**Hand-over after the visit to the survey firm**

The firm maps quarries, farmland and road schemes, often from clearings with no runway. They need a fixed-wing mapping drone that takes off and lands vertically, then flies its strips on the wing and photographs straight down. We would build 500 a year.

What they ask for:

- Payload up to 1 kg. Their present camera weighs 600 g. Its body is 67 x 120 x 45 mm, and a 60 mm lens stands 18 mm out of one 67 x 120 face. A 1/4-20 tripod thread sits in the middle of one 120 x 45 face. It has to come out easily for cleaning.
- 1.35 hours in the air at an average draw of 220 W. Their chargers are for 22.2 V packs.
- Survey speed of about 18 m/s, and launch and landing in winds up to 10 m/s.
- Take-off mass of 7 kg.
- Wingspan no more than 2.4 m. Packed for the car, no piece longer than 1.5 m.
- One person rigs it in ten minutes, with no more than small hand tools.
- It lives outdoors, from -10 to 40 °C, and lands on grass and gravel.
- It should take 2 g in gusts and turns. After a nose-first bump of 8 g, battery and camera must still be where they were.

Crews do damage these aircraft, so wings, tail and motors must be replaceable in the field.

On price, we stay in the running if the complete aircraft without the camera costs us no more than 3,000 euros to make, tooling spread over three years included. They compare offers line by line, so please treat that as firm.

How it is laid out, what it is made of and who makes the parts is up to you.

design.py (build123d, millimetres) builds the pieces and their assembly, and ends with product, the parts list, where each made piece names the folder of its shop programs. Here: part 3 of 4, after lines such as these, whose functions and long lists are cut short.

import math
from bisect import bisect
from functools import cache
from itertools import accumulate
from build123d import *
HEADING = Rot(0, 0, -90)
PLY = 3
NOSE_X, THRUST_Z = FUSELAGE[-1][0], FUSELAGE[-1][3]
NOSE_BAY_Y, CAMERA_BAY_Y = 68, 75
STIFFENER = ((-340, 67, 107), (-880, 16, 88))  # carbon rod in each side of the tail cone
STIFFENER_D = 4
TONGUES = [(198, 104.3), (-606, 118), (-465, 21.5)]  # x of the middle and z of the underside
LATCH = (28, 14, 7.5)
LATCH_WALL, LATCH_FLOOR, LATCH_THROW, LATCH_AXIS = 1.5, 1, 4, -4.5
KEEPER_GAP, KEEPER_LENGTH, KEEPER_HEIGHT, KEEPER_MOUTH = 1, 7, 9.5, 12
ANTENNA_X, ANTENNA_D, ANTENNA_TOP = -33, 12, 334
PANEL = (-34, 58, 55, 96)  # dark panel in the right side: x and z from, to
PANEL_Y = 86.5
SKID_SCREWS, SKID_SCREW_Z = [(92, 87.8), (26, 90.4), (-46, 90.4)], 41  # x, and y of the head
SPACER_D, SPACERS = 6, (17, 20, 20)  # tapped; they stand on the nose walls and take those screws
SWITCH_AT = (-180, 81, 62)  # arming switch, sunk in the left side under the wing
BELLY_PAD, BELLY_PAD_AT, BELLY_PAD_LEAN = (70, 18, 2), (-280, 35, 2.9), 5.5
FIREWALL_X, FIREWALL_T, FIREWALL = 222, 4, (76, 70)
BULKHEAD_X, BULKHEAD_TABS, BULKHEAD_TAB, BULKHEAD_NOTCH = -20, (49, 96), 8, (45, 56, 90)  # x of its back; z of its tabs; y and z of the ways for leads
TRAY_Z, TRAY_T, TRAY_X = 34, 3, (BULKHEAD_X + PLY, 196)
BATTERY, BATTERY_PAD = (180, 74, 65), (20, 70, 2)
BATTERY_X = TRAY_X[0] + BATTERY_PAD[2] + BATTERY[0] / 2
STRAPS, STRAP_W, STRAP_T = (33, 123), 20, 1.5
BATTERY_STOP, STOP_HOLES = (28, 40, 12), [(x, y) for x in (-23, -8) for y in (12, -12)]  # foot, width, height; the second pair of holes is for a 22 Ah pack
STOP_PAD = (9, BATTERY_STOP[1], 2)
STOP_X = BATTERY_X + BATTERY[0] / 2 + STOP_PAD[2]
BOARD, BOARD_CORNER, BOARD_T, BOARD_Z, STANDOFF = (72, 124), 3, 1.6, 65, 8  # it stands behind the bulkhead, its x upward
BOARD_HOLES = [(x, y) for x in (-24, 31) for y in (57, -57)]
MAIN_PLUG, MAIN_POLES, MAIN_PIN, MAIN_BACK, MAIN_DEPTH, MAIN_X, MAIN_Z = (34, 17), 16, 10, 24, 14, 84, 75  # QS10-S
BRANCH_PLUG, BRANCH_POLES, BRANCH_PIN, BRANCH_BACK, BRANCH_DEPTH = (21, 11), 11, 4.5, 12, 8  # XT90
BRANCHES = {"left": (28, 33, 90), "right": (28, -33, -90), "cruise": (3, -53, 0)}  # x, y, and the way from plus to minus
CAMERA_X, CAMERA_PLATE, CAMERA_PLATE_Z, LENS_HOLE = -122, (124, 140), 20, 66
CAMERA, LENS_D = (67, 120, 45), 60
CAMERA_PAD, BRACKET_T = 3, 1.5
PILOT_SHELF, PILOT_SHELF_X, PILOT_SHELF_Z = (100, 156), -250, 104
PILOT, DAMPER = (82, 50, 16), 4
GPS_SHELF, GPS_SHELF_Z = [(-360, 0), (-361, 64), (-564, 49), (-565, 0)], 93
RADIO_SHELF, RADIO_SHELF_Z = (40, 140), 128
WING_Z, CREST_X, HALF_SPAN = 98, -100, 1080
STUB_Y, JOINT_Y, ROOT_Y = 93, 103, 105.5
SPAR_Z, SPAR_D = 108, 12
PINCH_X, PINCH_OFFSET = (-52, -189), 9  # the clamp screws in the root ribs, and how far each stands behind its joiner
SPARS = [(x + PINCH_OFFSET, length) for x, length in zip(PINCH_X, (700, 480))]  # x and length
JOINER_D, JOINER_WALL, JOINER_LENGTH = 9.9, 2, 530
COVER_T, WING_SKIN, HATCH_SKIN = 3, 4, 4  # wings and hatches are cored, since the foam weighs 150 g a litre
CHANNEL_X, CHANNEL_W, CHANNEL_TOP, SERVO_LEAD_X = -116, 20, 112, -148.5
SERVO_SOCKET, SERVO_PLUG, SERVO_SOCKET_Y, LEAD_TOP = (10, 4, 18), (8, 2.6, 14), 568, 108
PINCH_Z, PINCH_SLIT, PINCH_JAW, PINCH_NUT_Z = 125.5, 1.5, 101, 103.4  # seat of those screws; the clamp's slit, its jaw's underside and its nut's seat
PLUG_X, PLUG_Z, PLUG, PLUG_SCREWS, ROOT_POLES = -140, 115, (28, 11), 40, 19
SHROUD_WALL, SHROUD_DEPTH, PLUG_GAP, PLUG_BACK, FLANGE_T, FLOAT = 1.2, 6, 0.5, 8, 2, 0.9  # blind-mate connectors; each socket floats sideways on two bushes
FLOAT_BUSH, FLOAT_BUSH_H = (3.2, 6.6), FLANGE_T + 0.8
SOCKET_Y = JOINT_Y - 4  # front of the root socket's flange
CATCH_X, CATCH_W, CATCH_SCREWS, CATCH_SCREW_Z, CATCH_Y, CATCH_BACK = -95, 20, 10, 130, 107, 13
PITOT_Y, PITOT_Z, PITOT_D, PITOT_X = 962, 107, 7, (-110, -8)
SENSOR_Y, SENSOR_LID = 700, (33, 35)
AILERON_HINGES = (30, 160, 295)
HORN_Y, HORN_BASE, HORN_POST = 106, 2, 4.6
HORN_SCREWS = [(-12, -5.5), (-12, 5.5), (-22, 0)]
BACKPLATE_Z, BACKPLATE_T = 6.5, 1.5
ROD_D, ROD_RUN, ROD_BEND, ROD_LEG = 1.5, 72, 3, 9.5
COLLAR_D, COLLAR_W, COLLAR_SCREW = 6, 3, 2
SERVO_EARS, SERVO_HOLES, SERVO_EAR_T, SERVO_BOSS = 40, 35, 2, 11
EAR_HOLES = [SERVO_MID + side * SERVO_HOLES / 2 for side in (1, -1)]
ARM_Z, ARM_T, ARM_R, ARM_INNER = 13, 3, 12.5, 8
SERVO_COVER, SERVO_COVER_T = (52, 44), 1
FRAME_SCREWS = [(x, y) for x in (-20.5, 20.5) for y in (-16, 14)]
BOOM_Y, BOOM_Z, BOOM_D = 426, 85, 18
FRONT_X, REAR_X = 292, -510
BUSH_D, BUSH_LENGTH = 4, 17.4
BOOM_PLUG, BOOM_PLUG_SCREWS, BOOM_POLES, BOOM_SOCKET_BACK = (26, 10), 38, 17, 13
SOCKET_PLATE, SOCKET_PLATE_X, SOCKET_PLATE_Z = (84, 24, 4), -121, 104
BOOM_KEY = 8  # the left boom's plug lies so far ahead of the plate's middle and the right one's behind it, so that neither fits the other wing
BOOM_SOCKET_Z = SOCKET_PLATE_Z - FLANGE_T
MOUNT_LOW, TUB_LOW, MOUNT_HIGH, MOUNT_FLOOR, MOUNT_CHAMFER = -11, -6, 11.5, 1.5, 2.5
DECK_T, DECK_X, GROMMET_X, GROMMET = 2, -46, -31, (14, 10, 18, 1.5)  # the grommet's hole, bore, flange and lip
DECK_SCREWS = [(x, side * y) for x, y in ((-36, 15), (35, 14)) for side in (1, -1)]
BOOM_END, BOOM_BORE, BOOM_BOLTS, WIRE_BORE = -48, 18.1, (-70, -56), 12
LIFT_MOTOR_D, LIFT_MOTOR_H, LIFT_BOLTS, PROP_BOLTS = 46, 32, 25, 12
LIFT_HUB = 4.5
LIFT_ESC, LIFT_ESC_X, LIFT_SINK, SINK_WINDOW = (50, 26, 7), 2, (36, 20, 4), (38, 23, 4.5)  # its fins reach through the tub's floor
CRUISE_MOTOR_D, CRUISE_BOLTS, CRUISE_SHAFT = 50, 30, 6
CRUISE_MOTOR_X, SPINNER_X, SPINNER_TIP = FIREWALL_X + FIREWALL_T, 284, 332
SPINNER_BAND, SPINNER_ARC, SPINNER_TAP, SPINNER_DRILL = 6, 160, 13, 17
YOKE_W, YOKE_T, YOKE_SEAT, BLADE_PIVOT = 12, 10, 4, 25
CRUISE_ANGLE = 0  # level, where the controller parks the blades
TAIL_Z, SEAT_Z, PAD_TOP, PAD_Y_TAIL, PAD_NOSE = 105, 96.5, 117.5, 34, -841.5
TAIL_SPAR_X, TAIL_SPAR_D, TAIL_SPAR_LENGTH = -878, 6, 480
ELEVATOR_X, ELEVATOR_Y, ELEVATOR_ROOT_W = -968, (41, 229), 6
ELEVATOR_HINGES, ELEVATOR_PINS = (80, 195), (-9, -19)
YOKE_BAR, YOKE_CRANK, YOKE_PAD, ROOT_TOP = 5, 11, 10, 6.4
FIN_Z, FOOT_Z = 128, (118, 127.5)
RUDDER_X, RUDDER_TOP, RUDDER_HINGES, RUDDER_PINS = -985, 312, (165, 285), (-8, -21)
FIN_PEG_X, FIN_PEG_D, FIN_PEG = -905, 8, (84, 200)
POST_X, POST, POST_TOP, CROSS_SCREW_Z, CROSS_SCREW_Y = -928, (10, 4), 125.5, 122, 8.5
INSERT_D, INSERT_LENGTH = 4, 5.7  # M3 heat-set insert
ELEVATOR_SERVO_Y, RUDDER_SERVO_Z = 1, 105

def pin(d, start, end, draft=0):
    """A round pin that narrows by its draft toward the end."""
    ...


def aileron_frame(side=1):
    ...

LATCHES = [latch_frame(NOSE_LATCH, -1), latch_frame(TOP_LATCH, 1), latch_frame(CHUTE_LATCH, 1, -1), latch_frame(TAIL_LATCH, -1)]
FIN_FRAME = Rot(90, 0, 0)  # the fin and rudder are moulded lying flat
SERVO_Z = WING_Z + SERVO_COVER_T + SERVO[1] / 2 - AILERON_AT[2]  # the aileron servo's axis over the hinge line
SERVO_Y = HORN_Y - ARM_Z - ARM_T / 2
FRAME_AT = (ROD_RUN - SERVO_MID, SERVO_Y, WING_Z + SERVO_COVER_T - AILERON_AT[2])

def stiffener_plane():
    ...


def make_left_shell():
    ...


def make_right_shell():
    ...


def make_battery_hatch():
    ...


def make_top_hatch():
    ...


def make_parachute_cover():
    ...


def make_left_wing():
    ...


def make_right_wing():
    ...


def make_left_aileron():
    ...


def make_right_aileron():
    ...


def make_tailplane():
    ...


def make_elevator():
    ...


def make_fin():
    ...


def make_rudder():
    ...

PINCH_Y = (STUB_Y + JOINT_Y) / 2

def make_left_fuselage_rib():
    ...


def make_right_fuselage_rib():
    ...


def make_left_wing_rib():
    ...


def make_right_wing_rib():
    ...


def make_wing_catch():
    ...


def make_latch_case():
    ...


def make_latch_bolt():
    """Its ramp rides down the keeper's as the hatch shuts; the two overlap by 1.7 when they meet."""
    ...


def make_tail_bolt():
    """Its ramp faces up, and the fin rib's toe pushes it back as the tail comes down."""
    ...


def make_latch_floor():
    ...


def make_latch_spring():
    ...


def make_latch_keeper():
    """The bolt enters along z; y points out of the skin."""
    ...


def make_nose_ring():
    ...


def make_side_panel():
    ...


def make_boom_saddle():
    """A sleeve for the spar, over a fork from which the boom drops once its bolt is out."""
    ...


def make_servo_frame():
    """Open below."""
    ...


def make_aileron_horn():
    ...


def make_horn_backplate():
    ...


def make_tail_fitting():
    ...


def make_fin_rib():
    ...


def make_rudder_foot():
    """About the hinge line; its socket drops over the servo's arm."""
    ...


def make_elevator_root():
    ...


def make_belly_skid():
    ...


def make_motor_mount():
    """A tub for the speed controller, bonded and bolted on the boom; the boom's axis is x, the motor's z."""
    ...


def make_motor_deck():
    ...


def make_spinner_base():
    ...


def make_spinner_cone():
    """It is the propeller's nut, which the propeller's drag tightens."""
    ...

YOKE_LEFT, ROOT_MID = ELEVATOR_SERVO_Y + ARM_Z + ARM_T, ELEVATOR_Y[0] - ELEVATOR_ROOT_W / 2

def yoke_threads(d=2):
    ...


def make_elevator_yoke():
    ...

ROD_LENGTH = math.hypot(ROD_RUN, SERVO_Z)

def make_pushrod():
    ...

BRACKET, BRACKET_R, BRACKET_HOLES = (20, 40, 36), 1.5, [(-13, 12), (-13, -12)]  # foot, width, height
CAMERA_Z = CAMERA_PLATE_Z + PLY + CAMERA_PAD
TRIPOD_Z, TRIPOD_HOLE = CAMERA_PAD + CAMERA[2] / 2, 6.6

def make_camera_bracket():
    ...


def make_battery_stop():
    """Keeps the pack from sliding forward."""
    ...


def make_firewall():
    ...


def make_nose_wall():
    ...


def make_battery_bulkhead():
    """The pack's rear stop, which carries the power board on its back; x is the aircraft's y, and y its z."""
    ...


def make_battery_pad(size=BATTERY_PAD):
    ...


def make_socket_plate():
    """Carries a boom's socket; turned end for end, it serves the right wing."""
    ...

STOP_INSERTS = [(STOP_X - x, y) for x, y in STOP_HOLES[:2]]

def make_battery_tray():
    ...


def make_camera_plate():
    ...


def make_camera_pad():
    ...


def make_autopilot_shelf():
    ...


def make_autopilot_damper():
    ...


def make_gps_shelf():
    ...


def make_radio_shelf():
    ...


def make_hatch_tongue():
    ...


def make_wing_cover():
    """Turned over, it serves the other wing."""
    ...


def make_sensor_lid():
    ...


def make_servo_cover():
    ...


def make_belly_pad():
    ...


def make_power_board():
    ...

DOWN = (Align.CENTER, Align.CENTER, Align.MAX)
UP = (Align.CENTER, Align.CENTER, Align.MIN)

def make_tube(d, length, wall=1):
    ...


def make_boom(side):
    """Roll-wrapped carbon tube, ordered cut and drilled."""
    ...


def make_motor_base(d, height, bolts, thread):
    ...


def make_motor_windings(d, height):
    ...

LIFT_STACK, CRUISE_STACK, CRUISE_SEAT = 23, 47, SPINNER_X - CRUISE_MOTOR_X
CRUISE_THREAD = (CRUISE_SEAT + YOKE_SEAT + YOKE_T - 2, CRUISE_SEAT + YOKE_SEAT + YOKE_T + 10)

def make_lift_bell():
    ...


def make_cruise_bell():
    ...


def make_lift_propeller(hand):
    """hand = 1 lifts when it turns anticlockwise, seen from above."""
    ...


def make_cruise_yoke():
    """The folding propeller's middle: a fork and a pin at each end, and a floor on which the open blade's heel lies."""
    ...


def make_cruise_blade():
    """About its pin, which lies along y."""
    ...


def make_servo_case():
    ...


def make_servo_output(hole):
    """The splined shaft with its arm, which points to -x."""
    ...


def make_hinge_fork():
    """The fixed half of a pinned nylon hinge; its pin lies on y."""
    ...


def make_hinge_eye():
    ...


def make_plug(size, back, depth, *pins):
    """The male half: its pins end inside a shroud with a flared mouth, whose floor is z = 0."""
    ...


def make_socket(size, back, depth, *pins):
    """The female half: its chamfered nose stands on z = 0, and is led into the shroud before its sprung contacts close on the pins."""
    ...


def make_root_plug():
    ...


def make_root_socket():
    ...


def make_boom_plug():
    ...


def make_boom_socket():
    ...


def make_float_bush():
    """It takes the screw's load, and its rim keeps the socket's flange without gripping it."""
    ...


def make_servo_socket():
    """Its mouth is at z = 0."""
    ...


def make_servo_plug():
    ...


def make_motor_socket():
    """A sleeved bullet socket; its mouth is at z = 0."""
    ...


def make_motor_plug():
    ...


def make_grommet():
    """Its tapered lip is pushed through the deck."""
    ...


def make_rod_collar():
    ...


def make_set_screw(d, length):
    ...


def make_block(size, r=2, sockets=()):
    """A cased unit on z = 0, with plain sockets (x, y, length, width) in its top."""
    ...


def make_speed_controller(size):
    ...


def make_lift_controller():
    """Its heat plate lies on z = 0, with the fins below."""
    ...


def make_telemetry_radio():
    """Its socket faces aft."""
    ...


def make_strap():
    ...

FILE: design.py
def make_camera():
    """Lens down; the tripod thread lies in the face toward -x."""
    with BuildPart() as camera:
        add(make_block(CAMERA, 6, [(20, -48, 8, 4)]))
        Cylinder(LENS_D / 2, 18, align=DOWN)
        with Locations((0, 0, -18)):
            Cylinder(LENS_D / 2 - 9, 2, align=UP, mode=Mode.SUBTRACT)
        add(pin(6.35, (-CAMERA[0] / 2, 0, CAMERA[2] / 2), (7 - CAMERA[0] / 2, 0, CAMERA[2] / 2)), mode=Mode.SUBTRACT)
    return camera.part


def make_tripod_screw():
    with BuildPart() as screw:
        Cylinder(8, 5, align=UP)
        chamfer(screw.edges().group_by(Axis.Z)[-1], 1)
        Cylinder(3.175, 7, align=DOWN)
    return screw.part


def make_gps():
    with BuildPart() as puck:
        Cylinder(25, 14, align=UP)
        fillet(puck.edges().group_by(Axis.Z)[-1], 5)
    return puck.part


def make_arming_switch():
    with BuildPart() as switch:
        Cylinder(6, 4, align=UP)
        Cylinder(3.5, 7, align=UP)
        Cylinder(4, 10, align=DOWN)
    return switch.part


def make_antenna_socket():
    """SMA bulkhead socket, 1/4-36 UNS."""
    with BuildPart() as socket:
        with BuildSketch():
            RegularPolygon(4.6, 6)
        extrude(amount=-2)
        Cylinder(2, 7, align=DOWN)
        Cylinder(3.175, 11, align=UP)
    return socket.part


def make_nut(d, flats, height, collar=0):
    with BuildPart() as nut:
        with BuildSketch():
            RegularPolygon(flats / 2, 6, major_radius=False)
        extrude(amount=height)
        if collar:
            Cylinder(flats / 2 - 0.15, collar, align=UP)
        Cylinder(d / 2, 40, mode=Mode.SUBTRACT)
    return nut.part


def make_insert(length):
    with BuildPart() as insert:
        Cylinder(INSERT_D / 2, length, align=DOWN)
        Cylinder(1.5, length, align=DOWN, mode=Mode.SUBTRACT)
    return insert.part


def make_standoff():
    with BuildPart() as standoff:
        Cylinder(0.59 * 5.5, STANDOFF, align=UP)
        chamfer(standoff.edges().filter_by(GeomType.CIRCLE), 0.08 * 5.5)
        with BuildSketch():
            RegularPolygon(5.5 / 2, 6, major_radius=False, rotation=30)
        extrude(amount=STANDOFF, mode=Mode.INTERSECT)
        Cylinder(1.5, STANDOFF, align=UP, mode=Mode.SUBTRACT)
    return standoff.part


ANTENNA_Z = RADIO_SHELF_Z + PLY + 2


def make_antenna():
    with BuildPart() as antenna:
        Cylinder(ANTENNA_D / 2, ANTENNA_TOP - ANTENNA_Z, align=UP)
        fillet(antenna.edges().group_by(Axis.Z)[-1], 2.5)
        Cylinder(3.175, 7, align=UP, mode=Mode.SUBTRACT)
    return antenna.part


def make_pitot():
    length, r = PITOT_X[1] - PITOT_X[0], PITOT_D / 2
    with BuildPart() as pitot:
        with BuildSketch(Plane.XZ):
            Polygon((0.8, 0), (r, 0), (r, length - 12), (1.8, length), (0.8, length), align=None)
        revolve(axis=Axis.Z)
    return pitot.part


def make_screw(kind, d, length):
    """A cap, button or tapping screw; the head stands on z = 0."""
    across_head, height, key = {("cap", 2): (3.8, 2, 1.5), ("cap", 3): (5.5, 3, 2.5), ("cap", 4): (7, 4, 3), ("button", 3): (5.7, 1.65, 2), ("tapping", 2.2): (4.2, 1.8, 0)}[kind, d]
    r, point = across_head / 2, 0.8 * d if kind == "tapping" else 0.12 * d
    tip = 0.1 * d if kind == "tapping" else 0.38 * d
    crown = {"cap": [(r, 0.9 * height), (0.9 * r, height)], "button": [(r, 0.25), (0.8 * r, 0.62 * height), (0.42 * r, height)], "tapping": [(r, 0.58 * height), (0.67 * r, height)]}[kind]
    with BuildPart() as screw:
        with BuildSketch(Plane.XZ):
            Polygon((0, -length), (tip, -length), (d / 2, point - length), (d / 2, 0), (r, 0), *crown, (0, height), align=None)
        revolve(axis=Axis.Z)
        with BuildSketch(Plane.XY.offset(height)):
            if key:
                RegularPolygon(key / 2, 6, major_radius=False)
            else:
                Rectangle(d, 0.5)
                Rectangle(0.5, d)
        extrude(amount=-0.55 * height, mode=Mode.SUBTRACT)
    return screw.part


# ---------------------------------------------------------------- places

SIDES = (1, -1)  # left, right
X, Y, Z = Vector(1, 0, 0), Vector(0, 1, 0), Vector(0, 0, 1)


def at(origin, z=Z, x=None):
    """A place with its z and x along the given directions."""
    return Location(Plane(origin, x_dir=x or (Y if abs(Vector(z).X) > 0.5 else X), z_dir=z))


def point(place, *local):
    return (place * Pos(*local)).position


def way(place, *local):
    return point(place, *local) - place.position


def parked(vector):
    """A point or direction of the aircraft, in the floor's frame."""
    return [round(v, 4) for v in point(HEADING, Vector(vector))]


def mate(half, depth):
    """The place of a connector's other half."""
    return half * Pos(0, 0, depth + PLUG_GAP) * Rot(180, 0, 0)


def flip(side):
    """Turns a piece over about x for the right side."""
    return Rot(0 if side > 0 else 180, 0, 0)


# Rotors: name, x, side, hand, angle of the blades from the boom
ROTORS = [("front left", FRONT_X, 1, -1, 0), ("front right", FRONT_X, -1, 1, -1), ("rear left", REAR_X, 1, 1, 0), ("rear right", REAR_X, -1, -1, -7)]
MOUNTS = [Pos(x, side * BOOM_Y, BOOM_Z) * Rot(0, 0, 0 if x > 0 else 180) for _, x, side, _, _ in ROTORS]
MOTORS = [mount * Pos(0, 0, MOUNT_HIGH) for mount in MOUNTS]
BELLS = [motor * Rot(0, 0, rotor[4]) for motor, rotor in zip(MOTORS, ROTORS)]
MOTOR_BOLTS = [(u * LIFT_BOLTS / 8 ** 0.5, v * LIFT_BOLTS / 8 ** 0.5) for u in SIDES for v in SIDES]
FIREWALL_BOLTS = [(u * CRUISE_BOLTS / 8 ** 0.5, v * CRUISE_BOLTS / 8 ** 0.5) for u in SIDES for v in SIDES]
CRUISE = at((CRUISE_MOTOR_X, 0, THRUST_Z), X)
SPINNER = at((SPINNER_X, 0, THRUST_Z), X) * Rot(0, 0, CRUISE_ANGLE)
AILERONS = [aileron_frame(side) for side in SIDES]
FRAMES = [frame * Pos(FRAME_AT[0], side * FRAME_AT[1], FRAME_AT[2]) * Rot(0, 0, 90 - 90 * side) for side, frame in zip(SIDES, AILERONS)]
HORNS = [frame * Pos(0, side * HORN_Y, 0) for side, frame in zip(SIDES, AILERONS)]
ROD_OFFSET = ARM_T / 2 + ROD_BEND + 0.1
RODS = [horn * Pos(0, side * ROD_OFFSET, -ARM_R) * Rot(0, -math.degrees(math.atan2(SERVO_Z, ROD_RUN)), 0) * flip(side) for side, horn in zip(SIDES, HORNS)]
COLLARS = [rod * at((x, -ROD_OFFSET - ARM_T / 2 - 0.2, 0), -Y, -side * Z) for side, rod in zip(SIDES, RODS) for x in (0, ROD_LENGTH)]
WING_SERVOS = [frame * at((ROD_RUN, side * SERVO_Y, SERVO_Z), side * Y, -X) for side, frame in zip(SIDES, AILERONS)]
WING_ARMS = [frame * at((ROD_RUN, side * SERVO_Y, SERVO_Z), side * Y, Z) for side, frame in zip(SIDES, AILERONS)]
ELEVATOR = Pos(ELEVATOR_X, 0, TAIL_Z)
ELEVATOR_SERVO, ELEVATOR_ARM = (at((ELEVATOR_X, ELEVATOR_SERVO_Y, TAIL_Z), Y, x) for x in (Z, X))
RUDDER_SERVO, RUDDER_ARM = (at((RUDDER_X, 0, RUDDER_SERVO_Z), Z, x) for x in (Y, X))
RUDDER = Pos(RUDDER_X, 0, 0) * FIN_FRAME
HINGES = ([frame * Pos(0, side * y, 0) for side, frame in zip(SIDES, AILERONS) for y in AILERON_HINGES]
          + [ELEVATOR * Pos(0, side * y, 0) for side in SIDES for y in ELEVATOR_HINGES] + [RUDDER * Pos(0, y, 0) for y in RUDDER_HINGES])
SOCKETS = [at((PLUG_X, side * SOCKET_Y, PLUG_Z), side * Y) for side in SIDES]
PLUGS = [mate(socket, SHROUD_DEPTH) for socket in SOCKETS]
BOOM_SOCKETS = [at((SOCKET_PLATE_X + side * BOOM_KEY, side * BOOM_Y, BOOM_SOCKET_Z), -Z) for side in SIDES]
SERVO_SOCKETS = [at((SERVO_LEAD_X, side * (SERVO_SOCKET_Y + SERVO_SOCKET[2]), LEAD_TOP - SERVO_SOCKET[1] / 2), side * Y) for side in SIDES]
BLADES = [SPINNER * Rot(0, 0, turn) * Pos(BLADE_PIVOT, 0, YOKE_SEAT + YOKE_T / 2) for turn in (0, 180)]
CATCHES = [at((CATCH_X, side * CATCH_Y, CATCH_SCREW_Z), side * X, side * Y) for side in SIDES]
BRACKET_AT = Pos(CAMERA_X - CAMERA[0] / 2, 0, CAMERA_PLATE_Z + PLY)
TRAY_TOP = TRAY_Z + TRAY_T
BATTERY_Z = TRAY_TOP + BATTERY_PAD[2]
STOP_AT = Pos(STOP_X, 0, TRAY_TOP) * Rot(0, 0, 180)
BOARD_AT = at((BULKHEAD_X - STANDOFF, 0, BOARD_Z), -X, Z)
BRANCH_SOCKETS = [BOARD_AT * Pos(x, y, -BRANCH_BACK if name == "cruise" else BOARD_T + BRANCH_BACK) * Rot(0, 0, turn) * flip(-1 if name == "cruise" else 1) for name, (x, y, turn) in BRANCHES.items()]
BRANCH_PLUGS = [mate(socket, BRANCH_DEPTH) for socket in BRANCH_SOCKETS]
PILOT_Z = PILOT_SHELF_Z + PLY + DAMPER
CRUISE_ESC, CRUISE_ESC_AT = (70, 32, 14), (101, PLY - NOSE_BAY_Y, 68)
MOTOR_BULLET, MOTOR_SOCKET, MOTOR_GRIP = 5, (7.6, 7.6, 14), (6.6, 12)  # the plugs pass the firewall's slots with the motor's leads
MOTOR_SOCKETS = [at((155, CRUISE_ESC_AT[1] + MOTOR_SOCKET[1] / 2, CRUISE_ESC_AT[2] + 8 * phase), X) for phase in (-1, 0, 1)]
SHAFT_MAGNET, SHAFT_SENSOR = (6, 2.5), (34, 11, 3)  # the sensor lies between the firewall's screws
BATTERY_PLUG = at((MAIN_X, NOSE_BAY_Y - PLY - MAIN_PLUG[1] / 2, MAIN_Z), X, Z)  # on the left wall, where a hand reaches it; the live pack carries the female half
BATTERY_SOCKET = mate(BATTERY_PLUG, MAIN_DEPTH)
RADIO, RADIO_Y, RADIO_PORT = (28, 50, 12), -38, 15
RECEIVER, RECEIVER_X, GPS_X = (40, 26, 12), -385, -535
SENSOR = (20, 26, 9)

if __name__ == "__main__":
    foam = {"Left shell": make_left_shell(), "Right shell": make_right_shell(), "Battery hatch": make_battery_hatch(), "Top hatch": make_top_hatch(), "Parachute cover": make_parachute_cover(),
            "Left wing": make_left_wing(), "Right wing": make_right_wing(), "Left aileron": make_left_aileron(), "Right aileron": make_right_aileron(), "Wing cover": make_wing_cover(),
            "Tailplane": make_tailplane(), "Elevator": make_elevator(), "Fin": make_fin(), "Rudder": make_rudder()}
    small_screw, button_screw, long_screw, lock_nut = make_screw("tapping", 2.2, 6.5), make_screw("button", 3, 8), make_screw("button", 3, 30), make_nut(3, 5.5, 2.4, 4)
    short_screw, pinch_screw, plug_screw = make_screw("cap", 3, 6), make_screw("cap", 3, 25), make_screw("tapping", 2.2, 9.5)
    main, branch, bush = (MAIN_PLUG, MAIN_BACK, MAIN_DEPTH, MAIN_POLES, MAIN_PIN), (BRANCH_PLUG, BRANCH_BACK, BRANCH_DEPTH, BRANCH_POLES, BRANCH_PIN), make_tube(BUSH_D, BUSH_LENGTH, 0.45)
    propellers = {hand: make_lift_propeller(hand) for hand in SIDES}
    servo, tail_output, wing_output = make_servo_case(), make_servo_output(2), make_servo_output(ROD_D + 0.1)

    fork, eye, saddle, mount, deck = make_hinge_fork(), make_hinge_eye(), make_boom_saddle(), make_motor_mount(), make_motor_deck()
    lift_base, lift_windings, lift_bell = make_motor_base(LIFT_MOTOR_D, LIFT_STACK, LIFT_BOLTS, 3), make_motor_windings(LIFT_MOTOR_D, LIFT_STACK), make_lift_bell()
    rod_length = stiffener_plane()[1]
    rod_ends = [[(x, side * y, z) for x, y, z in STIFFENER] for side in SIDES]

    assembly = Compound(children=[
        HEADING * foam["Left shell"],  # Left shell-1
        HEADING * foam["Right shell"],  # Right shell-1
        HEADING * foam["Battery hatch"],  # Battery hatch-1
        HEADING * foam["Top hatch"],  # Top hatch-1
        HEADING * foam["Parachute cover"],  # Parachute cover-1
        *[HEADING * Pos(x, 0, z) * make_hatch_tongue() for x, z in TONGUES],  # Hatch tongue
        *[HEADING * latch * make_latch_case() for latch in LATCHES],  # Latch case
        *[HEADING * latch * make_latch_bolt() for latch in LATCHES[:3]],  # Latch bolt
        HEADING * LATCHES[3] * make_tail_bolt(),  # Tail bolt-1
        *[HEADING * latch * Pos(-LATCH[0] / 2, 0, -LATCH[2] - LATCH_FLOOR) * make_latch_floor() for latch in LATCHES],  # Latch floor
        *[HEADING * latch * at((LATCH_WALL - LATCH[0], 0, LATCH_AXIS), X) * make_latch_spring() for latch in LATCHES],  # Latch spring
        *[HEADING * latch * at((KEEPER_GAP, 0, 0), X) * make_latch_keeper() for latch in LATCHES[:3]],  # Latch keeper
        *[HEADING * at(start, Vector(end) - Vector(start), Z.cross(Vector(end) - Vector(start))) * make_tube(STIFFENER_D, rod_length, 0) for start, end in rod_ends],  # Tail stiffener
        HEADING * make_belly_skid(),  # Belly skid-1
        *[HEADING * at((x, side * y, SKID_SCREW_Z), side * Y) * button_screw for side in SIDES for x, y in SKID_SCREWS],  # Skid screw, nylon patch
        *[HEADING * at((SKID_SCREWS[0][0], side * NOSE_BAY_Y, SKID_SCREW_Z), side * Y) * make_tube(SPACER_D, SPACERS[0], 1.5) for side in SIDES],  # Short spacer
        *[HEADING * at((x, side * NOSE_BAY_Y, SKID_SCREW_Z), side * Y) * make_tube(SPACER_D, SPACERS[1], 1.5) for side in SIDES for x, _ in SKID_SCREWS[1:]],  # Long spacer
        *[HEADING * at((x, side * (NOSE_BAY_Y - PLY), SKID_SCREW_Z), -side * Y) * button_screw for side in SIDES for x, _ in SKID_SCREWS],  # Spacer screw, thread lock
        *[HEADING * Pos(BELLY_PAD_AT[0], side * BELLY_PAD_AT[1], BELLY_PAD_AT[2]) * Rot(180 + side * BELLY_PAD_LEAN, 0, 0) * make_belly_pad() for side in SIDES],  # Belly pad
        HEADING * at(((PANEL[0] + PANEL[1]) / 2, -PANEL_Y, (PANEL[2] + PANEL[3]) / 2), -Y) * make_side_panel(),  # Side panel-1
        HEADING * at((NOSE_X, 0, THRUST_Z), X) * make_nose_ring(),  # Nose ring-1
        HEADING * at((FIREWALL_X, 0, THRUST_Z), X) * make_firewall(),  # Firewall-1
        HEADING * CRUISE * make_motor_base(CRUISE_MOTOR_D, CRUISE_STACK, CRUISE_BOLTS, 4),  # Cruise motor base-1
        HEADING * CRUISE * make_motor_windings(CRUISE_MOTOR_D, CRUISE_STACK),  # Cruise motor windings-1
        HEADING * CRUISE * make_cruise_bell(),  # Cruise motor bell-1
        HEADING * CRUISE * Pos(0, 0, 0.5 - SHAFT_MAGNET[1]) * make_tube(*SHAFT_MAGNET, 0),  # Shaft magnet-1
        HEADING * at((FIREWALL_X, 0, THRUST_Z), -X, Z) * make_block(SHAFT_SENSOR),  # Shaft sensor-1
        *[HEADING * CRUISE * at((u, v, -FIREWALL_T), -Z) * make_tube(9, 0.8, 2.35) for u, v in FIREWALL_BOLTS],  # Firewall washer
        *[HEADING * CRUISE * at((u, v, -FIREWALL_T - 0.8), -Z) * make_screw("cap", 4, 10) for u, v in FIREWALL_BOLTS],  # Firewall screw, thread lock
        HEADING * SPINNER * make_spinner_base(),  # Spinner base-1
        HEADING * SPINNER * Pos(0, 0, YOKE_SEAT) * make_cruise_yoke(),  # Cruise propeller-1
        *[HEADING * pivot * make_cruise_blade() for pivot in BLADES],  # Cruise blade
        HEADING * SPINNER * Pos(0, 0, YOKE_SEAT + YOKE_T) * make_spinner_cone(),  # Spinner cone-1
        *[HEADING * at((0, y, 0), -Y) * make_nose_wall() for y in (NOSE_BAY_Y, PLY - NOSE_BAY_Y)],  # Nose wall
        HEADING * Pos(0, 0, TRAY_Z) * make_battery_tray(),  # Battery tray-1
        HEADING * at((BULKHEAD_X, 0, 0), X) * make_battery_bulkhead(),  # Battery bulkhead-1
        *[HEADING * place * make_battery_pad() for place in (*(Pos(x, 0, TRAY_TOP) for x in STRAPS), *(at((TRAY_X[0], 0, BATTERY_Z + z), X, Z) for z in (16, BATTERY[2] - 16)))],  # Battery pad
        HEADING * STOP_AT * make_battery_stop(),  # Battery stop-1
        HEADING * STOP_AT * at((0, 0, BATTERY_STOP[2] - STOP_PAD[0] / 2), X, Z) * make_battery_pad(STOP_PAD),  # Stop pad-1
        *[HEADING * Pos(x, y, TRAY_TOP) * make_insert(TRAY_T) for x, y in STOP_INSERTS],  # Stop insert
        *[HEADING * Pos(x, y, TRAY_TOP + BRACKET_T) * short_screw for x, y in STOP_INSERTS],  # Stop screw, nylon patch
        HEADING * Pos(BATTERY_X, 0, BATTERY_Z) * make_block(BATTERY, 5),  # Battery-1
        *[HEADING * Pos(x, 0, (TRAY_Z + BATTERY_Z + BATTERY[2]) / 2) * make_strap() for x in STRAPS],  # Battery strap
        HEADING * BATTERY_SOCKET * make_socket(*main),  # Battery socket-1
        HEADING * BATTERY_PLUG * make_plug(*main),  # Battery plug-1
        HEADING * at(CRUISE_ESC_AT, Y) * make_speed_controller(CRUISE_ESC),  # Cruise speed controller-1
        *[HEADING * place * make_motor_socket() for place in MOTOR_SOCKETS],  # Motor socket
        *[HEADING * place * make_motor_plug() for place in MOTOR_SOCKETS],  # Motor plug
        *[HEADING * BOARD_AT * Pos(x, y, -STANDOFF) * make_standoff() for x, y in BOARD_HOLES],  # Board standoff
        HEADING * BOARD_AT * make_power_board(),  # Power board-1
        *[HEADING * place * make_socket(*branch) for place in BRANCH_SOCKETS],  # Branch socket
        *[HEADING * place * make_plug(*branch) for place in BRANCH_PLUGS],  # Branch plug
        *[HEADING * BOARD_AT * Pos(x, y, BOARD_T) * make_tube(7, 0.5, 1.9) for x, y in BOARD_HOLES],  # Board washer
        *[HEADING * BOARD_AT * at((x, y, z), up * Z) * short_screw for z, up in ((-STANDOFF - PLY, -1), (BOARD_T + 0.5, 1)) for x, y in BOARD_HOLES],  # Board screw, nylon patch
        HEADING * Pos(CAMERA_X, 0, CAMERA_PLATE_Z) * make_camera_plate(),  # Camera plate-1
        *[HEADING * Pos(CAMERA_X, side * 47, CAMERA_PLATE_Z + PLY) * make_camera_pad() for side in SIDES],  # Camera pad
        HEADING * BRACKET_AT * make_camera_bracket(),  # Camera bracket-1
        *[HEADING * BRACKET_AT * Pos(x, y, BRACKET_T) * make_screw("button", 3, 10) for x, y in BRACKET_HOLES],  # Bracket screw
        *[HEADING * BRACKET_AT * at((x, y, -PLY), -Z) * lock_nut for x, y in BRACKET_HOLES],  # Bracket nut
        HEADING * Pos(CAMERA_X, 0, CAMERA_Z) * make_camera(),  # Camera-1
        HEADING * BRACKET_AT * at((-BRACKET_T, 0, TRIPOD_Z), -X) * make_tripod_screw(),  # Tripod screw-1
        HEADING * Pos(PILOT_SHELF_X, 0, PILOT_SHELF_Z) * make_autopilot_shelf(),  # Autopilot shelf-1
        HEADING * Pos(PILOT_SHELF_X, 0, PILOT_SHELF_Z + PLY) * make_autopilot_damper(),  # Autopilot damper-1
        HEADING * Pos(PILOT_SHELF_X, 0, PILOT_Z) * make_block(PILOT, 5, [(-34, 0, 8, 38), *[(x, y, 10, 4.5) for x in (-14, 4, 22) for y in (-16, 16)]]),  # Autopilot-1
        HEADING * at(SWITCH_AT, Y) * make_arming_switch(),  # Arming switch-1
        HEADING * Pos(0, 0, GPS_SHELF_Z) * make_gps_shelf(),  # GPS shelf-1
        HEADING * Pos(GPS_X, 0, GPS_SHELF_Z + PLY) * make_gps(),  # GPS receiver-1
        HEADING * Pos(RECEIVER_X, 0, GPS_SHELF_Z + PLY) * make_block(RECEIVER, 2, [(14, 0, 8, 18)]),  # Radio receiver-1
        HEADING * Pos(ANTENNA_X, 0, RADIO_SHELF_Z) * make_radio_shelf(),  # Radio shelf-1
        HEADING * at((ANTENNA_X, RADIO_Y, RADIO_SHELF_Z), -Z) * make_telemetry_radio(),  # Telemetry radio-1
        HEADING * Pos(ANTENNA_X, 0, RADIO_SHELF_Z) * make_antenna_socket(),  # Antenna socket-1
        HEADING * Pos(ANTENNA_X, 0, RADIO_SHELF_Z + PLY) * make_nut(6.35, 8, 2),  # Antenna nut-1
        HEADING * Pos(ANTENNA_X, 0, ANTENNA_Z) * make_antenna(),  # Antenna-1
        HEADING * make_left_fuselage_rib(),  # Left fuselage rib-1
        HEADING * make_right_fuselage_rib(),  # Right fuselage rib-1
        *[HEADING * socket * make_root_socket() for socket in SOCKETS],  # Root socket
        *[HEADING * plug * make_root_plug() for plug in PLUGS],  # Root plug
        *[HEADING * socket * Pos(u * PLUG_SCREWS / 2, 0, -FLANGE_T) * make_float_bush() for socket in SOCKETS for u in SIDES],  # Root socket bush
        *[HEADING * half * Pos(u * PLUG_SCREWS / 2, 0, z) * plug_screw for halves, z in ((SOCKETS, FLOAT_BUSH_H - FLANGE_T), (PLUGS, 0)) for half in halves for u in SIDES],  # Plug screw
        *[HEADING * at((x, -JOINER_LENGTH / 2, SPAR_Z), Y) * make_tube(JOINER_D, JOINER_LENGTH, JOINER_WALL) for x, _ in SPARS],  # Joiner
        *[HEADING * Pos(x, side * PINCH_Y, PINCH_Z) * pinch_screw for side in SIDES for x in PINCH_X],  # Pinch screw, nylon patch
        *[HEADING * at((x, side * PINCH_Y, PINCH_NUT_Z - 0.07), -Z, Y) * make_nut(3, 5.5, 2.4) for side in SIDES for x in PINCH_X],  # Pinch nut
        HEADING * foam["Left wing"],  # Left wing-1
        HEADING * foam["Right wing"],  # Right wing-1
        HEADING * make_left_wing_rib(),  # Left wing rib-1
        HEADING * make_right_wing_rib(),  # Right wing rib-1
        *[HEADING * catch * make_wing_catch() for catch in CATCHES],  # Wing catch
        *[HEADING * catch * at((-2, 0, u * CATCH_SCREWS / 2), -X) * small_screw for catch in CATCHES for u in SIDES],  # Catch screw
        *[HEADING * at((SPARS[0][0], side * JOINT_Y, SPAR_Z), side * Y) * make_tube(SPAR_D, SPARS[0][1]) for side in SIDES],  # Front spar
        *[HEADING * at((SPARS[1][0], side * JOINT_Y, SPAR_Z), side * Y) * make_tube(SPAR_D, SPARS[1][1]) for side in SIDES],  # Rear spar
        *[HEADING * Pos(0, 0, WING_Z + COVER_T * (side < 0)) * flip(side) * foam["Wing cover"] for side in SIDES],  # Wing cover
        *[HEADING * Pos(CHANNEL_X, side * SENSOR_Y, WING_Z) * make_sensor_lid() for side in SIDES],  # Sensor lid
        HEADING * at((PITOT_X[0], -PITOT_Y, PITOT_Z), X) * make_pitot(),  # Pitot tube-1
        HEADING * at((CHANNEL_X, -SENSOR_Y, 114), -Z) * make_block(SENSOR),  # Airspeed sensor-1
        HEADING * AILERONS[0] * foam["Left aileron"],  # Left aileron-1
        HEADING * AILERONS[1] * foam["Right aileron"],  # Right aileron-1
        *[HEADING * hinge * fork for hinge in HINGES],  # Hinge fork
        *[HEADING * hinge * eye for hinge in HINGES],  # Hinge eye
        *[HEADING * horn * make_aileron_horn() for horn in HORNS],  # Aileron horn
        *[HEADING * horn * Pos(0, 0, BACKPLATE_Z) * make_horn_backplate() for horn in HORNS],  # Horn backplate
        *[HEADING * horn * Pos(x, y, BACKPLATE_Z + BACKPLATE_T) * small_screw for horn in HORNS for x, y in HORN_SCREWS],  # Horn screw
        *[HEADING * frame * make_servo_frame() for frame in FRAMES],  # Servo frame
        *[HEADING * frame * Pos(0, 0, -SERVO_COVER_T) * make_servo_cover() for frame in FRAMES],  # Servo cover
        *[HEADING * frame * at((x, y, -SERVO_COVER_T), -Z) * small_screw for frame in FRAMES for x, y in FRAME_SCREWS],  # Cover screw
        *[HEADING * place * servo for place in WING_SERVOS],  # Aileron servo case
        *[HEADING * place * wing_output for place in WING_ARMS],  # Aileron servo output
        *[HEADING * place * make_servo_socket() for place in SERVO_SOCKETS],  # Servo socket
        *[HEADING * place * make_servo_plug() for place in SERVO_SOCKETS],  # Servo plug
        *[HEADING * rod * make_pushrod() for rod in RODS],  # Pushrod
        *[HEADING * collar * make_rod_collar() for collar in COLLARS],  # Rod collar
        *[HEADING * collar * at((ROD_D / 2 + 2, 0, COLLAR_W / 2), X) * make_set_screw(COLLAR_SCREW, 2) for collar in COLLARS],  # Collar screw, thread lock
        *[HEADING * Pos(x, side * BOOM_Y, BOOM_Z) * saddle for side in SIDES for x, _ in SPARS],  # Boom saddle
        HEADING * Pos(0, BOOM_Y, BOOM_Z) * make_boom(1),  # Left boom-1
        HEADING * Pos(0, -BOOM_Y, BOOM_Z) * make_boom(-1),  # Right boom-1
        *[HEADING * at((x, side * BOOM_Y - BUSH_LENGTH / 2, BOOM_Z), Y) * bush for side in SIDES for x, _ in SPARS],  # Boom bush
        *[HEADING * place * Pos(x, 0, -BUSH_LENGTH / 2) * bush for place in MOUNTS for x in BOOM_BOLTS],  # Mount bush
        *[HEADING * mate(socket, SHROUD_DEPTH) * make_boom_plug() for socket in BOOM_SOCKETS],  # Boom plug
        *[HEADING * socket * make_boom_socket() for socket in BOOM_SOCKETS],  # Boom socket
        *[HEADING * socket * Pos(u * BOOM_PLUG_SCREWS / 2, 0, -FLANGE_T) * make_float_bush() for socket in BOOM_SOCKETS for u in SIDES],  # Boom socket bush
        *[HEADING * socket * Pos(u * BOOM_PLUG_SCREWS / 2, 0, FLOAT_BUSH_H - FLANGE_T) * plug_screw for socket in BOOM_SOCKETS for u in SIDES],  # Socket screw
        *[HEADING * Pos(SOCKET_PLATE_X, side * BOOM_Y, SOCKET_PLATE_Z) * Rot(0, 0, 90 - 90 * side) * make_socket_plate() for side in SIDES],  # Socket plate
        *[HEADING * at((x, side * (BOOM_Y + 12.5), BOOM_Z), side * Y) * long_screw for side in SIDES for x, _ in SPARS],  # Saddle bolt
        *[HEADING * at((x, side * (BOOM_Y - 12.5), BOOM_Z), -side * Y) * lock_nut for side in SIDES for x, _ in SPARS],  # Saddle nut
        *[HEADING * place * mount for place in MOUNTS],  # Motor mount
        *[HEADING * place * Pos(x, 0, MOUNT_HIGH) * long_screw for place in MOUNTS for x in BOOM_BOLTS],  # Mount bolt
        *[HEADING * place * at((x, 0, MOUNT_LOW), -Z) * lock_nut for place in MOUNTS for x in BOOM_BOLTS],  # Mount nut
        *[HEADING * place * Pos(LIFT_ESC_X, 0, TUB_LOW + MOUNT_FLOOR) * make_lift_controller() for place in MOUNTS],  # Lift speed controller
        *[HEADING * motor * Pos(0, 0, -DECK_T) * deck for motor in MOTORS],  # Motor deck
        *[HEADING * motor * Pos(GROMMET_X, 0, -DECK_T / 2) * make_grommet() for motor in MOTORS],  # Deck grommet
        *[HEADING * motor * Pos(x, y, 0) * button_screw for motor in MOTORS for x, y in DECK_SCREWS],  # Deck screw, thread lock
        *[HEADING * motor * lift_base for motor in MOTORS],  # Lift motor base
        *[HEADING * motor * lift_windings for motor in MOTORS],  # Lift motor windings
        *[HEADING * bell * lift_bell for bell in BELLS],  # Lift motor bell
        *[HEADING * motor * at((x, y, -DECK_T), -Z) * short_screw for motor in MOTORS for x, y in MOTOR_BOLTS],  # Motor screw, thread lock
        *[HEADING * BELLS[k] * Pos(0, 0, LIFT_MOTOR_H) * propellers[-1] for k in (0, 3)],  # Lift propeller CW
        *[HEADING * BELLS[k] * Pos(0, 0, LIFT_MOTOR_H) * propellers[1] for k in (1, 2)],  # Lift propeller CCW
        *[HEADING * bell * Pos(u * PROP_BOLTS / 2, 0, LIFT_MOTOR_H + LIFT_HUB) * make_screw("cap", 3, 10) for bell in BELLS for u in SIDES],  # Propeller screw, thread lock
        HEADING * make_tail_fitting(),  # Tail fitting-1
        *[HEADING * place * servo for place in (ELEVATOR_SERVO, RUDDER_SERVO)],  # Tail servo case
        *[HEADING * place * tail_output for place in (ELEVATOR_ARM, RUDDER_ARM)],  # Tail servo output
        *[HEADING * place * Pos(x, 0, SERVO_EAR_T) * small_screw for place, x in ((ELEVATOR_SERVO, EAR_HOLES[1]), (RUDDER_SERVO, EAR_HOLES[0]), (RUDDER_SERVO, EAR_HOLES[1]))],  # Servo screw
        HEADING * ELEVATOR * make_elevator_yoke(),  # Elevator yoke-1
        *[HEADING * ELEVATOR * at((-r, YOKE_LEFT + YOKE_BAR, 0), Y) * make_screw("cap", 2, 8) for r in (ARM_INNER, ARM_R)],  # Yoke screw, thread lock
        HEADING * Pos(0, 0, TAIL_Z) * foam["Tailplane"],  # Tailplane-1
        HEADING * at((TAIL_SPAR_X, -TAIL_SPAR_LENGTH / 2, TAIL_Z), Y) * make_tube(TAIL_SPAR_D, TAIL_SPAR_LENGTH),  # Tail spar-1
        *[HEADING * ELEVATOR * flip(side) * foam["Elevator"] for side in SIDES],  # Elevator
        *[HEADING * ELEVATOR * at((0, side * ROOT_MID, 0), -Y) * make_elevator_root() for side in SIDES],  # Elevator root
        *[HEADING * ELEVATOR * Pos(0, side * ROOT_MID, ROOT_TOP) * make_screw("cap", 2, 8) for side in SIDES],  # Root screw, nylon patch
        *[HEADING * ELEVATOR * at((x, side * (ELEVATOR_Y[0] - ELEVATOR_ROOT_W), 0), side * Y) * make_tube(2, 24, 0) for side in SIDES for x in ELEVATOR_PINS],  # Elevator pin
        HEADING * make_fin_rib(),  # Fin rib-1
        HEADING * FIN_FRAME * foam["Fin"],  # Fin-1
        HEADING * Pos(FIN_PEG_X, 0, FIN_PEG[0]) * make_tube(FIN_PEG_D, FIN_PEG[1] - FIN_PEG[0]),  # Fin peg-1
        HEADING * RUDDER * foam["Rudder"],  # Rudder-1
        HEADING * Pos(RUDDER_X, 0, FOOT_Z[0]) * make_rudder_foot(),  # Rudder foot-1
        HEADING * at((POST_X, CROSS_SCREW_Y, CROSS_SCREW_Z), Y) * make_screw("button", 3, 16),  # Tail screw, nylon patch-1
        HEADING * at((POST_X, -CROSS_SCREW_Y, CROSS_SCREW_Z), -Y) * make_insert(INSERT_LENGTH),  # Tail insert-1
    ])

    def made(name, material, finish, **more):
        return {name: {"folder": name.lower().replace(" ", "_"), "material": material, "finish": finish, **more}}

    def unit(name, bought, material, finish, grams, **more):
        return {name: {"bought": bought, "material": material, "finish": finish, "grams": grams, **more}}

    def standard(bought, finish, *names):
        return {name: {"bought": bought, "finish": finish} for name in names}

    def carbon(name, what, d, length, wall=1):
        return unit(name, f"carbon fibre {what}", "carbon fibre", "black plastic", round(math.pi * (d - wall) * wall * length * 0.00155, 1))

    def thread(d, pitch, start, end, male=False):
        return {"male": male, "d": d, "pitch": pitch, "from": list(start), "to": list(end)}

    def copies(name, *numbers):
        return [f"{name}-{n}" for n in numbers]

    def share(name, k, each):
        """The k-th set, from 0, of so many copies."""
        return copies(name, *range(k * each + 1, (k + 1) * each + 1))

    def put(names, source=None, travel=60, **more):
        step = {"put": [names] if isinstance(names, str) else names, **more}
        return step | ({"from": parked(source), "travel": travel} if source is not None else {})

    def group(name, *steps):
        return {"group": name, "steps": list(steps)}

    def glued(host, *names):
        return [[name, host, "glue"] for name in names]

    FOAM = "#f2f1ec plastic"
    GREY, WHITE, BLACK, STEEL, DARK = "#b4b4b6 plastic", "#f4f3ee plastic", "#1b1b1d plastic", "stainless steel", "blackened steel"
    LIFT_MOTOR, CRUISE_MOTOR = "sensorless brushless outrunner motor 4114, 420 KV, 22.2 V 40 A", "sensorless brushless outrunner motor 4120, 430 KV, 22.2 V 80 A"  # its propeller seat is knurled
    SERVO_NAME = "digital hobby servo 17 g, metal gears, potentiometer, 5 V 0.7 A, 0.34 N m"
    HINGE_NAME, FOLDING = "pinned nylon hinge point 3 x 28", "folding propeller 14.5 x 8 inch on its yoke"
    QS10, XT90, SERVO_PAIR = "QS10-S anti-spark battery connector pair, 180 A, 300 A peak", "XT90 connector pair, 90 A", "servo connector pair, 3 poles, 3 A"
    ROOT_SOCKET, BOOM_SOCKET = (f"floating blind-mate {place} socket with its two bushes, 2 x 80 A and {n} signal contacts" for place, n in (("wing root", 9), ("boom", 4)))
    SHELLS, NAMES = ["Left shell-1", "Right shell-1"], ("Left", "Right")
    HATCHES = ["Battery hatch-1", "Top hatch-1", "Parachute cover-1"]
    LATCH_NAMES = ["battery latch", "top latch", "parachute latch", "tail latch"]
    BOLTS = [*copies("Latch bolt", 1, 2, 3), "Tail bolt-1"]
    PROPELLERS = ["Lift propeller CW-1", "Lift propeller CCW-1", "Lift propeller CCW-2", "Lift propeller CW-2"]
    SMA = (6.35, 0.706)

    pieces = {}
    for name in foam:
        pieces |= made(name, "foam", FOAM)
    for name in ("Firewall", "Nose wall", "Battery bulkhead", "Socket plate", "Camera plate", "Autopilot shelf", "GPS shelf", "Radio shelf", "Hatch tongue"):
        pieces |= made(name, "plywood", "plywood")
    pieces |= made("Sensor lid", "foam", FOAM)
    for name in ("Camera pad", "Battery pad", "Stop pad", "Autopilot damper", "Belly pad"):
        pieces |= made(name, "foam", "dark grey rubber")
    for name in NAMES:
        pieces |= made(f"{name} fuselage rib", "PA6-GF30", GREY) | made(f"{name} wing rib", "PA6-GF30", GREY)
        pieces |= carbon(f"{name} boom", f"tube 18 x 16, cut and drilled, {name.lower()}", BOOM_D, FRONT_X - REAR_X + 2 * BOOM_END)

    for part in (
        made("Wing catch", "PA6", WHITE), made("Latch case", "ASA", WHITE), made("Latch bolt", "acetal (POM)", WHITE), made("Tail bolt", "acetal (POM)", WHITE), made("Latch floor", "ABS", WHITE), made("Latch keeper", "ASA", WHITE),
        made("Latch spring", "stainless steel 304", STEEL), made("Nose ring", "ASA", BLACK), made("Side panel", "ASA", "#15171f plastic"), made("Belly skid", "PVC", "#e6e5dc plastic"),
        made("Boom saddle", "PA6-GF30", BLACK), made("Servo frame", "ABS", WHITE), made("Servo cover", "PVC", WHITE), made("Aileron horn", "PA6", WHITE), made("Horn backplate", "acetal (POM)", WHITE),
        made("Tail fitting", "PA6-GF30", GREY), made("Fin rib", "ASA", GREY), made("Rudder foot", "PA6-GF30", "#7d7d80 plastic"), made("Elevator root", "PA6-GF30", GREY),
        made("Motor mount", "aluminium 6061-T6", "black anodised"), made("Motor deck", "aluminium 6061-T6", "black anodised"),
        made("Elevator yoke", "aluminium 6061-T6", "aluminium", threads=[thread(2, 0.4, mouth, mouth + down * YOKE_BAR) for mouth, down, _, _ in yoke_threads()]), made("Battery stop", "aluminium 5052-H32", "aluminium"),
        made("Spinner base", "aluminium 6061-T6", "aluminium"), made("Spinner cone", "aluminium 6061-T6", "aluminium", threads=[thread(CRUISE_SHAFT, 1, (0, 0, 0), (0, 0, SPINNER_TAP))]),
        made("Pushrod", "spring steel", "spring steel"), made("Camera bracket", "aluminium 5052-H32", "aluminium"), made("Battery tray", "PC", BLACK), made("Power board", "FR4", "green"),
        carbon("Front spar", "tube 12 x 10 x 700", SPAR_D, SPARS[0][1]),
        carbon("Rear spar", "tube 12 x 10 x 480", SPAR_D, SPARS[1][1]), carbon("Joiner", "tube 10 x 6 x 530, ground to slide", JOINER_D, JOINER_LENGTH, JOINER_WALL),
        carbon("Tail spar", "tube 6 x 4 x 480", TAIL_SPAR_D, TAIL_SPAR_LENGTH), carbon("Fin peg", "tube 8 x 6 x 116", FIN_PEG_D, FIN_PEG[1] - FIN_PEG[0]), carbon("Tail stiffener", "rod 4", STIFFENER_D, rod_length, 2),
        unit("Lift motor base", LIFT_MOTOR, "aluminium 7075", "black anodised", 22, threads=[thread(3, 0.5, (x, y, 0), (x, y, 6)) for x, y in MOTOR_BOLTS]),
        unit("Lift motor windings", LIFT_MOTOR, "copper on silicon steel", "copper", 72),
        unit("Lift motor bell", LIFT_MOTOR, "aluminium and steel", "black anodised", 54, threads=[thread(3, 0.5, (u * PROP_BOLTS / 2, 0, LIFT_MOTOR_H), (u * PROP_BOLTS / 2, 0, LIFT_MOTOR_H - 7)) for u in SIDES]),
        unit("Cruise motor base", CRUISE_MOTOR, "aluminium 7075", "black anodised", 40, threads=[thread(4, 0.7, (x, y, 0), (x, y, 6)) for x, y in FIREWALL_BOLTS]),
        unit("Cruise motor windings", CRUISE_MOTOR, "copper on silicon steel", "copper", 140),
        unit("Cruise motor bell", CRUISE_MOTOR, "aluminium and steel", "black anodised", 115, threads=[thread(CRUISE_SHAFT, 1, (0, 0, CRUISE_THREAD[0]), (0, 0, CRUISE_THREAD[1]), True)]),
        unit("Lift propeller CW", "carbon propeller 15 x 5.5 inch, clockwise", "carbon fibre", "#555452 plastic", 24), unit("Lift propeller CCW", "carbon propeller 15 x 5.5 inch, anticlockwise", "carbon fibre", "#555452 plastic", 24),
        unit("Cruise propeller", FOLDING, "aluminium", BLACK, 16), unit("Cruise blade", FOLDING, "carbon-filled nylon", BLACK, 16),
        unit("Lift speed controller", "brushless speed controller 6S 40 A, with finned heat plate", "aluminium", "black anodised", 26), unit("Cruise speed controller", "field-oriented brushless speed controller 6S 80 A, with angle sensor input and position hold", "aluminium", "black anodised", 80),
        unit("Aileron servo case", SERVO_NAME, "PA6-GF30", BLACK, 15), unit("Aileron servo output", SERVO_NAME, "aluminium", "aluminium", 2), unit("Tail servo case", SERVO_NAME, "PA6-GF30", BLACK, 15),
        unit("Tail servo output", SERVO_NAME, "aluminium", "aluminium", 2, threads=[thread(2, 0.4, (-r, 0, ARM_Z + ARM_T), (-r, 0, ARM_Z)) for r in (ARM_INNER, ARM_R)]),
        unit("Hinge fork", HINGE_NAME, "PA6", WHITE, 0.15), unit("Hinge eye", HINGE_NAME, "PA6", WHITE, 0.1),
        unit("Rod collar", "shaft collar 1.6 x 6 x 3, tapped M2", STEEL, STEEL, 0.6, threads=[thread(COLLAR_SCREW, 0.4, (COLLAR_D / 2, 0, COLLAR_W / 2), (ROD_D / 2, 0, COLLAR_W / 2))]),
        unit("Boom socket", BOOM_SOCKET, "PA6-GF30", BLACK, 7), unit("Boom socket bush", BOOM_SOCKET, STEEL, STEEL, 0.2), unit("Boom plug", "shrouded boom plug, 2 x 80 A and 4 signal contacts", "PA6-GF30", BLACK, 6),
        *[unit(name, "glass fibre tube 4 x 3.1, cut to length", "glass fibre", "#c9c9a0 plastic", 0.2) for name in ("Boom bush", "Mount bush")],  # they keep the leads off the bolts
        unit("Deck grommet", "push-in rubber grommet for a 14 mm hole, 14 x 10, 2 mm panel", "rubber EPDM", "black rubber", 0.7), unit("Servo socket", SERVO_PAIR, "PA6", BLACK, 0.8), unit("Servo plug", SERVO_PAIR, "PA6", BLACK, 0.5),
        *[unit(name, f"aluminium round spacer M3 x {length}, tapped through, outside 6", "aluminium", "aluminium", round(0.06 * length, 1), threads=[thread(3, 0.5, (0, 0, z), (0, 0, length / 2)) for z in (0, length)])
          for name, length in zip(("Short spacer", "Long spacer"), SPACERS)],
        unit("Root socket", ROOT_SOCKET, "PA6-GF30", BLACK, 9), unit("Root socket bush", ROOT_SOCKET, STEEL, STEEL, 0.2), unit("Root plug", "shrouded wing root plug, 2 x 80 A and 9 signal contacts", "PA6-GF30", BLACK, 9),
        unit("Battery", "lithium polymer battery 6S 22.2 V 16 Ah 15 C, with balance lead", "lithium polymer", "#2d3340 plastic", 1950),
        unit("Battery strap", "hook-and-loop strap 20 x 350", "fabric", "black fabric", 6), unit("Battery socket", QS10, "PA6", BLACK, 28), unit("Battery plug", QS10, "PA6", BLACK, 30),
        unit("Branch socket", XT90, "PA6", "yellow plastic", 7), unit("Branch plug", XT90, "PA6", "yellow plastic", 7),
        *[unit(name, "bullet connector pair 5 mm, 90 A, sleeved", "brass", BLACK, 4) for name in ("Motor socket", "Motor plug")],
        unit("Shaft magnet", "disc magnet 6 x 2.5, magnetised across its diameter", "neodymium", STEEL, 0.5), unit("Shaft sensor", "magnetic angle sensor on a board 34 x 11, 5 V 0.1 W", "FR4", "green", 2),
        unit("Board standoff", "hexagon standoff M3 x 8, female-female, 5.5 across flats, brass", "brass", "brass", 1.41, threads=[thread(3, 0.5, (0, 0, z), (0, 0, STANDOFF / 2)) for z in (0, STANDOFF)]),
        unit("Camera", "mapping camera 24 MP with 35 mm lens, 8 V 5 W", "magnesium and plastic", BLACK, 600, threads=[thread(6.35, 1.27, (-CAMERA[0] / 2, 0, CAMERA[2] / 2), (7 - CAMERA[0] / 2, 0, CAMERA[2] / 2))]),
        unit("Tripod screw", "knurled camera screw 1/4-20 x 7", STEEL, STEEL, 9, threads=[thread(6.35, 1.27, (0, 0, 0), (0, 0, -7), True)]),
        unit("Autopilot", "cased flight controller board with gyros, accelerometers and barometer, 14 outputs, 5 V 3 W", "ABS", "#33353a plastic", 40), unit("Arming switch", "lit arming push switch, 8 mm", "PA6", "red plastic", 3),
        unit("GPS receiver", "GNSS receiver with compass, 5 V 0.5 W", "ABS", BLACK, 32), unit("Radio receiver", "2.4 GHz radio control receiver, 5 V 0.3 W", "ABS", BLACK, 14),
        unit("Telemetry radio", "telemetry radio module, 5 V 2 W", "ABS", BLACK, 24), unit("Airspeed sensor", "differential pressure sensor 1 psi, I2C, 5 V", "PPS", BLACK, 4),
        unit("Pitot tube", "pitot-static tube 7 x 102", "aluminium", "#e8e6dc paint", 7), unit("Antenna", "rod antenna 12 x 200, SMA", "ABS", "#3a3a3e plastic", 22, threads=[thread(*SMA, (0, 0, 0), (0, 0, 7))]),
        unit("Antenna socket", "SMA bulkhead socket on its coaxial lead", "brass", "gold", 3, threads=[thread(*SMA, (0, 0, 0), (0, 0, 11), True)]),
        unit("Antenna nut", "SMA panel nut 1/4-36", "brass", "gold", 0.4, threads=[thread(*SMA, (0, 0, 0), (0, 0, 2))]),
        standard("TAPPING 2.2x6.5", STEEL, "Catch screw", "Cover screw", "Servo screw", "Horn screw"), standard("TAPPING 2.2x9.5", STEEL, "Plug screw", "Socket screw"),
        standard("ISO4026 M2x2", STEEL, "Collar screw, thread lock"), standard("INSERT M3x5.7", "brass", "Tail insert"), standard("INSERT M3x3", "brass", "Stop insert"),
        standard("ISO4762 M3x6", STEEL, "Board screw, nylon patch", "Stop screw, nylon patch", "Motor screw, thread lock"), standard("ISO4762 M3x10", DARK, "Propeller screw, thread lock"), standard("ISO4762 M3x25", DARK, "Pinch screw, nylon patch"),
        standard("ISO4762 M4x10", STEEL, "Firewall screw, thread lock"), standard("ISO4762 M2x8", STEEL, "Yoke screw, thread lock", "Root screw, nylon patch"), standard("ISO7089 M4", STEEL, "Firewall washer"), standard("ISO7089 M3", STEEL, "Board washer"),
        standard("ISO7380 M3x8", DARK, "Deck screw, thread lock"), standard("ISO7380 M3x8", STEEL, "Skid screw, nylon patch", "Spacer screw, thread lock"),
        standard("ISO7380 M3x10", STEEL, "Bracket screw"), standard("ISO7380 M3x16", DARK, "Tail screw, nylon patch"),
        standard("ISO4032 M3", STEEL, "Pinch nut"),
        standard("ISO7380 M3x30", STEEL, "Saddle bolt", "Mount bolt"), standard("ISO10511 M3", STEEL, "Saddle nut", "Bracket nut", "Mount nut"), standard("ISO2338 2x24", STEEL, "Elevator pin"),
    ):
        pieces |= part

    bodies, joints, drives, loops, stops, springs = {"airframe": []}, [], [], [], [], []
    joins = [[*SHELLS, "glue"], ["Tail insert-1", "Fin rib-1", "press"], *[[insert, "Battery tray-1", "press"] for insert in copies("Stop insert", 1, 2)],
             *glued("Battery tray-1", "Nose wall-1", "Nose wall-2", *copies("Battery pad", 1, 2)), *glued("Battery bulkhead-1", "Nose wall-1", "Nose wall-2", "Battery tray-1", *copies("Battery pad", 3, 4)),
             *glued("Battery stop-1", "Stop pad-1"), *glued("Nose wall-1", "Battery plug-1"), *glued("Nose wall-2", "Cruise speed controller-1", *copies("Motor socket", 1, 2, 3)), *glued("Firewall-1", "Shaft sensor-1"), *glued("Cruise motor bell-1", "Shaft magnet-1"), *[[socket, "Power board-1", "solder"] for socket in copies("Branch socket", 1, 2, 3)],
             *glued("Camera plate-1", "Camera pad-1", "Camera pad-2"), *glued("Autopilot shelf-1", "Autopilot damper-1"), *glued("Left shell-1", "Arming switch-1"), *glued("Autopilot damper-1", "Autopilot-1"),
             *glued("GPS shelf-1", "GPS receiver-1", "Radio receiver-1"), *glued("Radio shelf-1", "Telemetry radio-1"), *glued("Right shell-1", "Side panel-1"),
             *glued("Right wing-1", "Pitot tube-1", "Airspeed sensor-1"), *[[strap, "Battery-1", "tie"] for strap in copies("Battery strap", 1, 2)], *[[strap, "Battery tray-1", "tie"] for strap in copies("Battery strap", 1, 2)],
             *glued("Tailplane-1", "Tail spar-1", "Fin rib-1", *copies("Hinge fork", 7, 8, 9, 10)), *glued("Fin-1", "Fin rib-1", "Fin peg-1", *copies("Hinge fork", 11, 12)), *glued("Fin rib-1", "Fin peg-1"),
             *glued("Rudder-1", "Rudder foot-1", *copies("Hinge eye", 11, 12))]

    def axis(name, on, origin, direction, throw=None, by=None, rating=None):
        joints.append({"name": name, "type": "hinge", "on": on, "moves": name, "at": parked(origin), "axis": parked(direction)} | ({"range": [-throw, throw]} if throw else {}))
        if by:
            drives.append({"joint": name, "by": by, **dict(zip(("rated", "peak", "speed"), rating))})

    LIFT_RATING, CRUISE_RATING, SERVO_RATING = (0.55, 0.9, 55800), (1.0, 1.8, 57000), (0.12, 0.34, 430)
    for k, ((name, _, _, hand, _), bell) in enumerate(zip(ROTORS, BELLS)):
        bodies[f"{name} rotor"] = [f"Lift motor bell-{k + 1}", PROPELLERS[k], *share("Propeller screw, thread lock", k, 2)]
        axis(f"{name} rotor", "airframe", point(bell, 0, 0, LIFT_STACK / 2), [0, 0, hand], by=[f"Lift motor base-{k + 1}", f"Lift motor bell-{k + 1}"], rating=LIFT_RATING)
        boom = f"{NAMES[k % 2]} boom-1"
        joins += glued(f"Motor mount-{k + 1}", f"Lift speed controller-{k + 1}", boom) + glued(boom, *share("Mount bush", k, 2))  # the controller's heat plate with thermal adhesive, the boom with epoxy
    bodies["cruise propeller"] = ["Cruise motor bell-1", "Shaft magnet-1", "Spinner base-1", "Cruise propeller-1", "Spinner cone-1"]
    axis("cruise propeller", "airframe", point(CRUISE, 0, 0, CRUISE_STACK / 2), [1, 0, 0], by=["Cruise motor base-1", "Cruise motor bell-1"], rating=CRUISE_RATING)
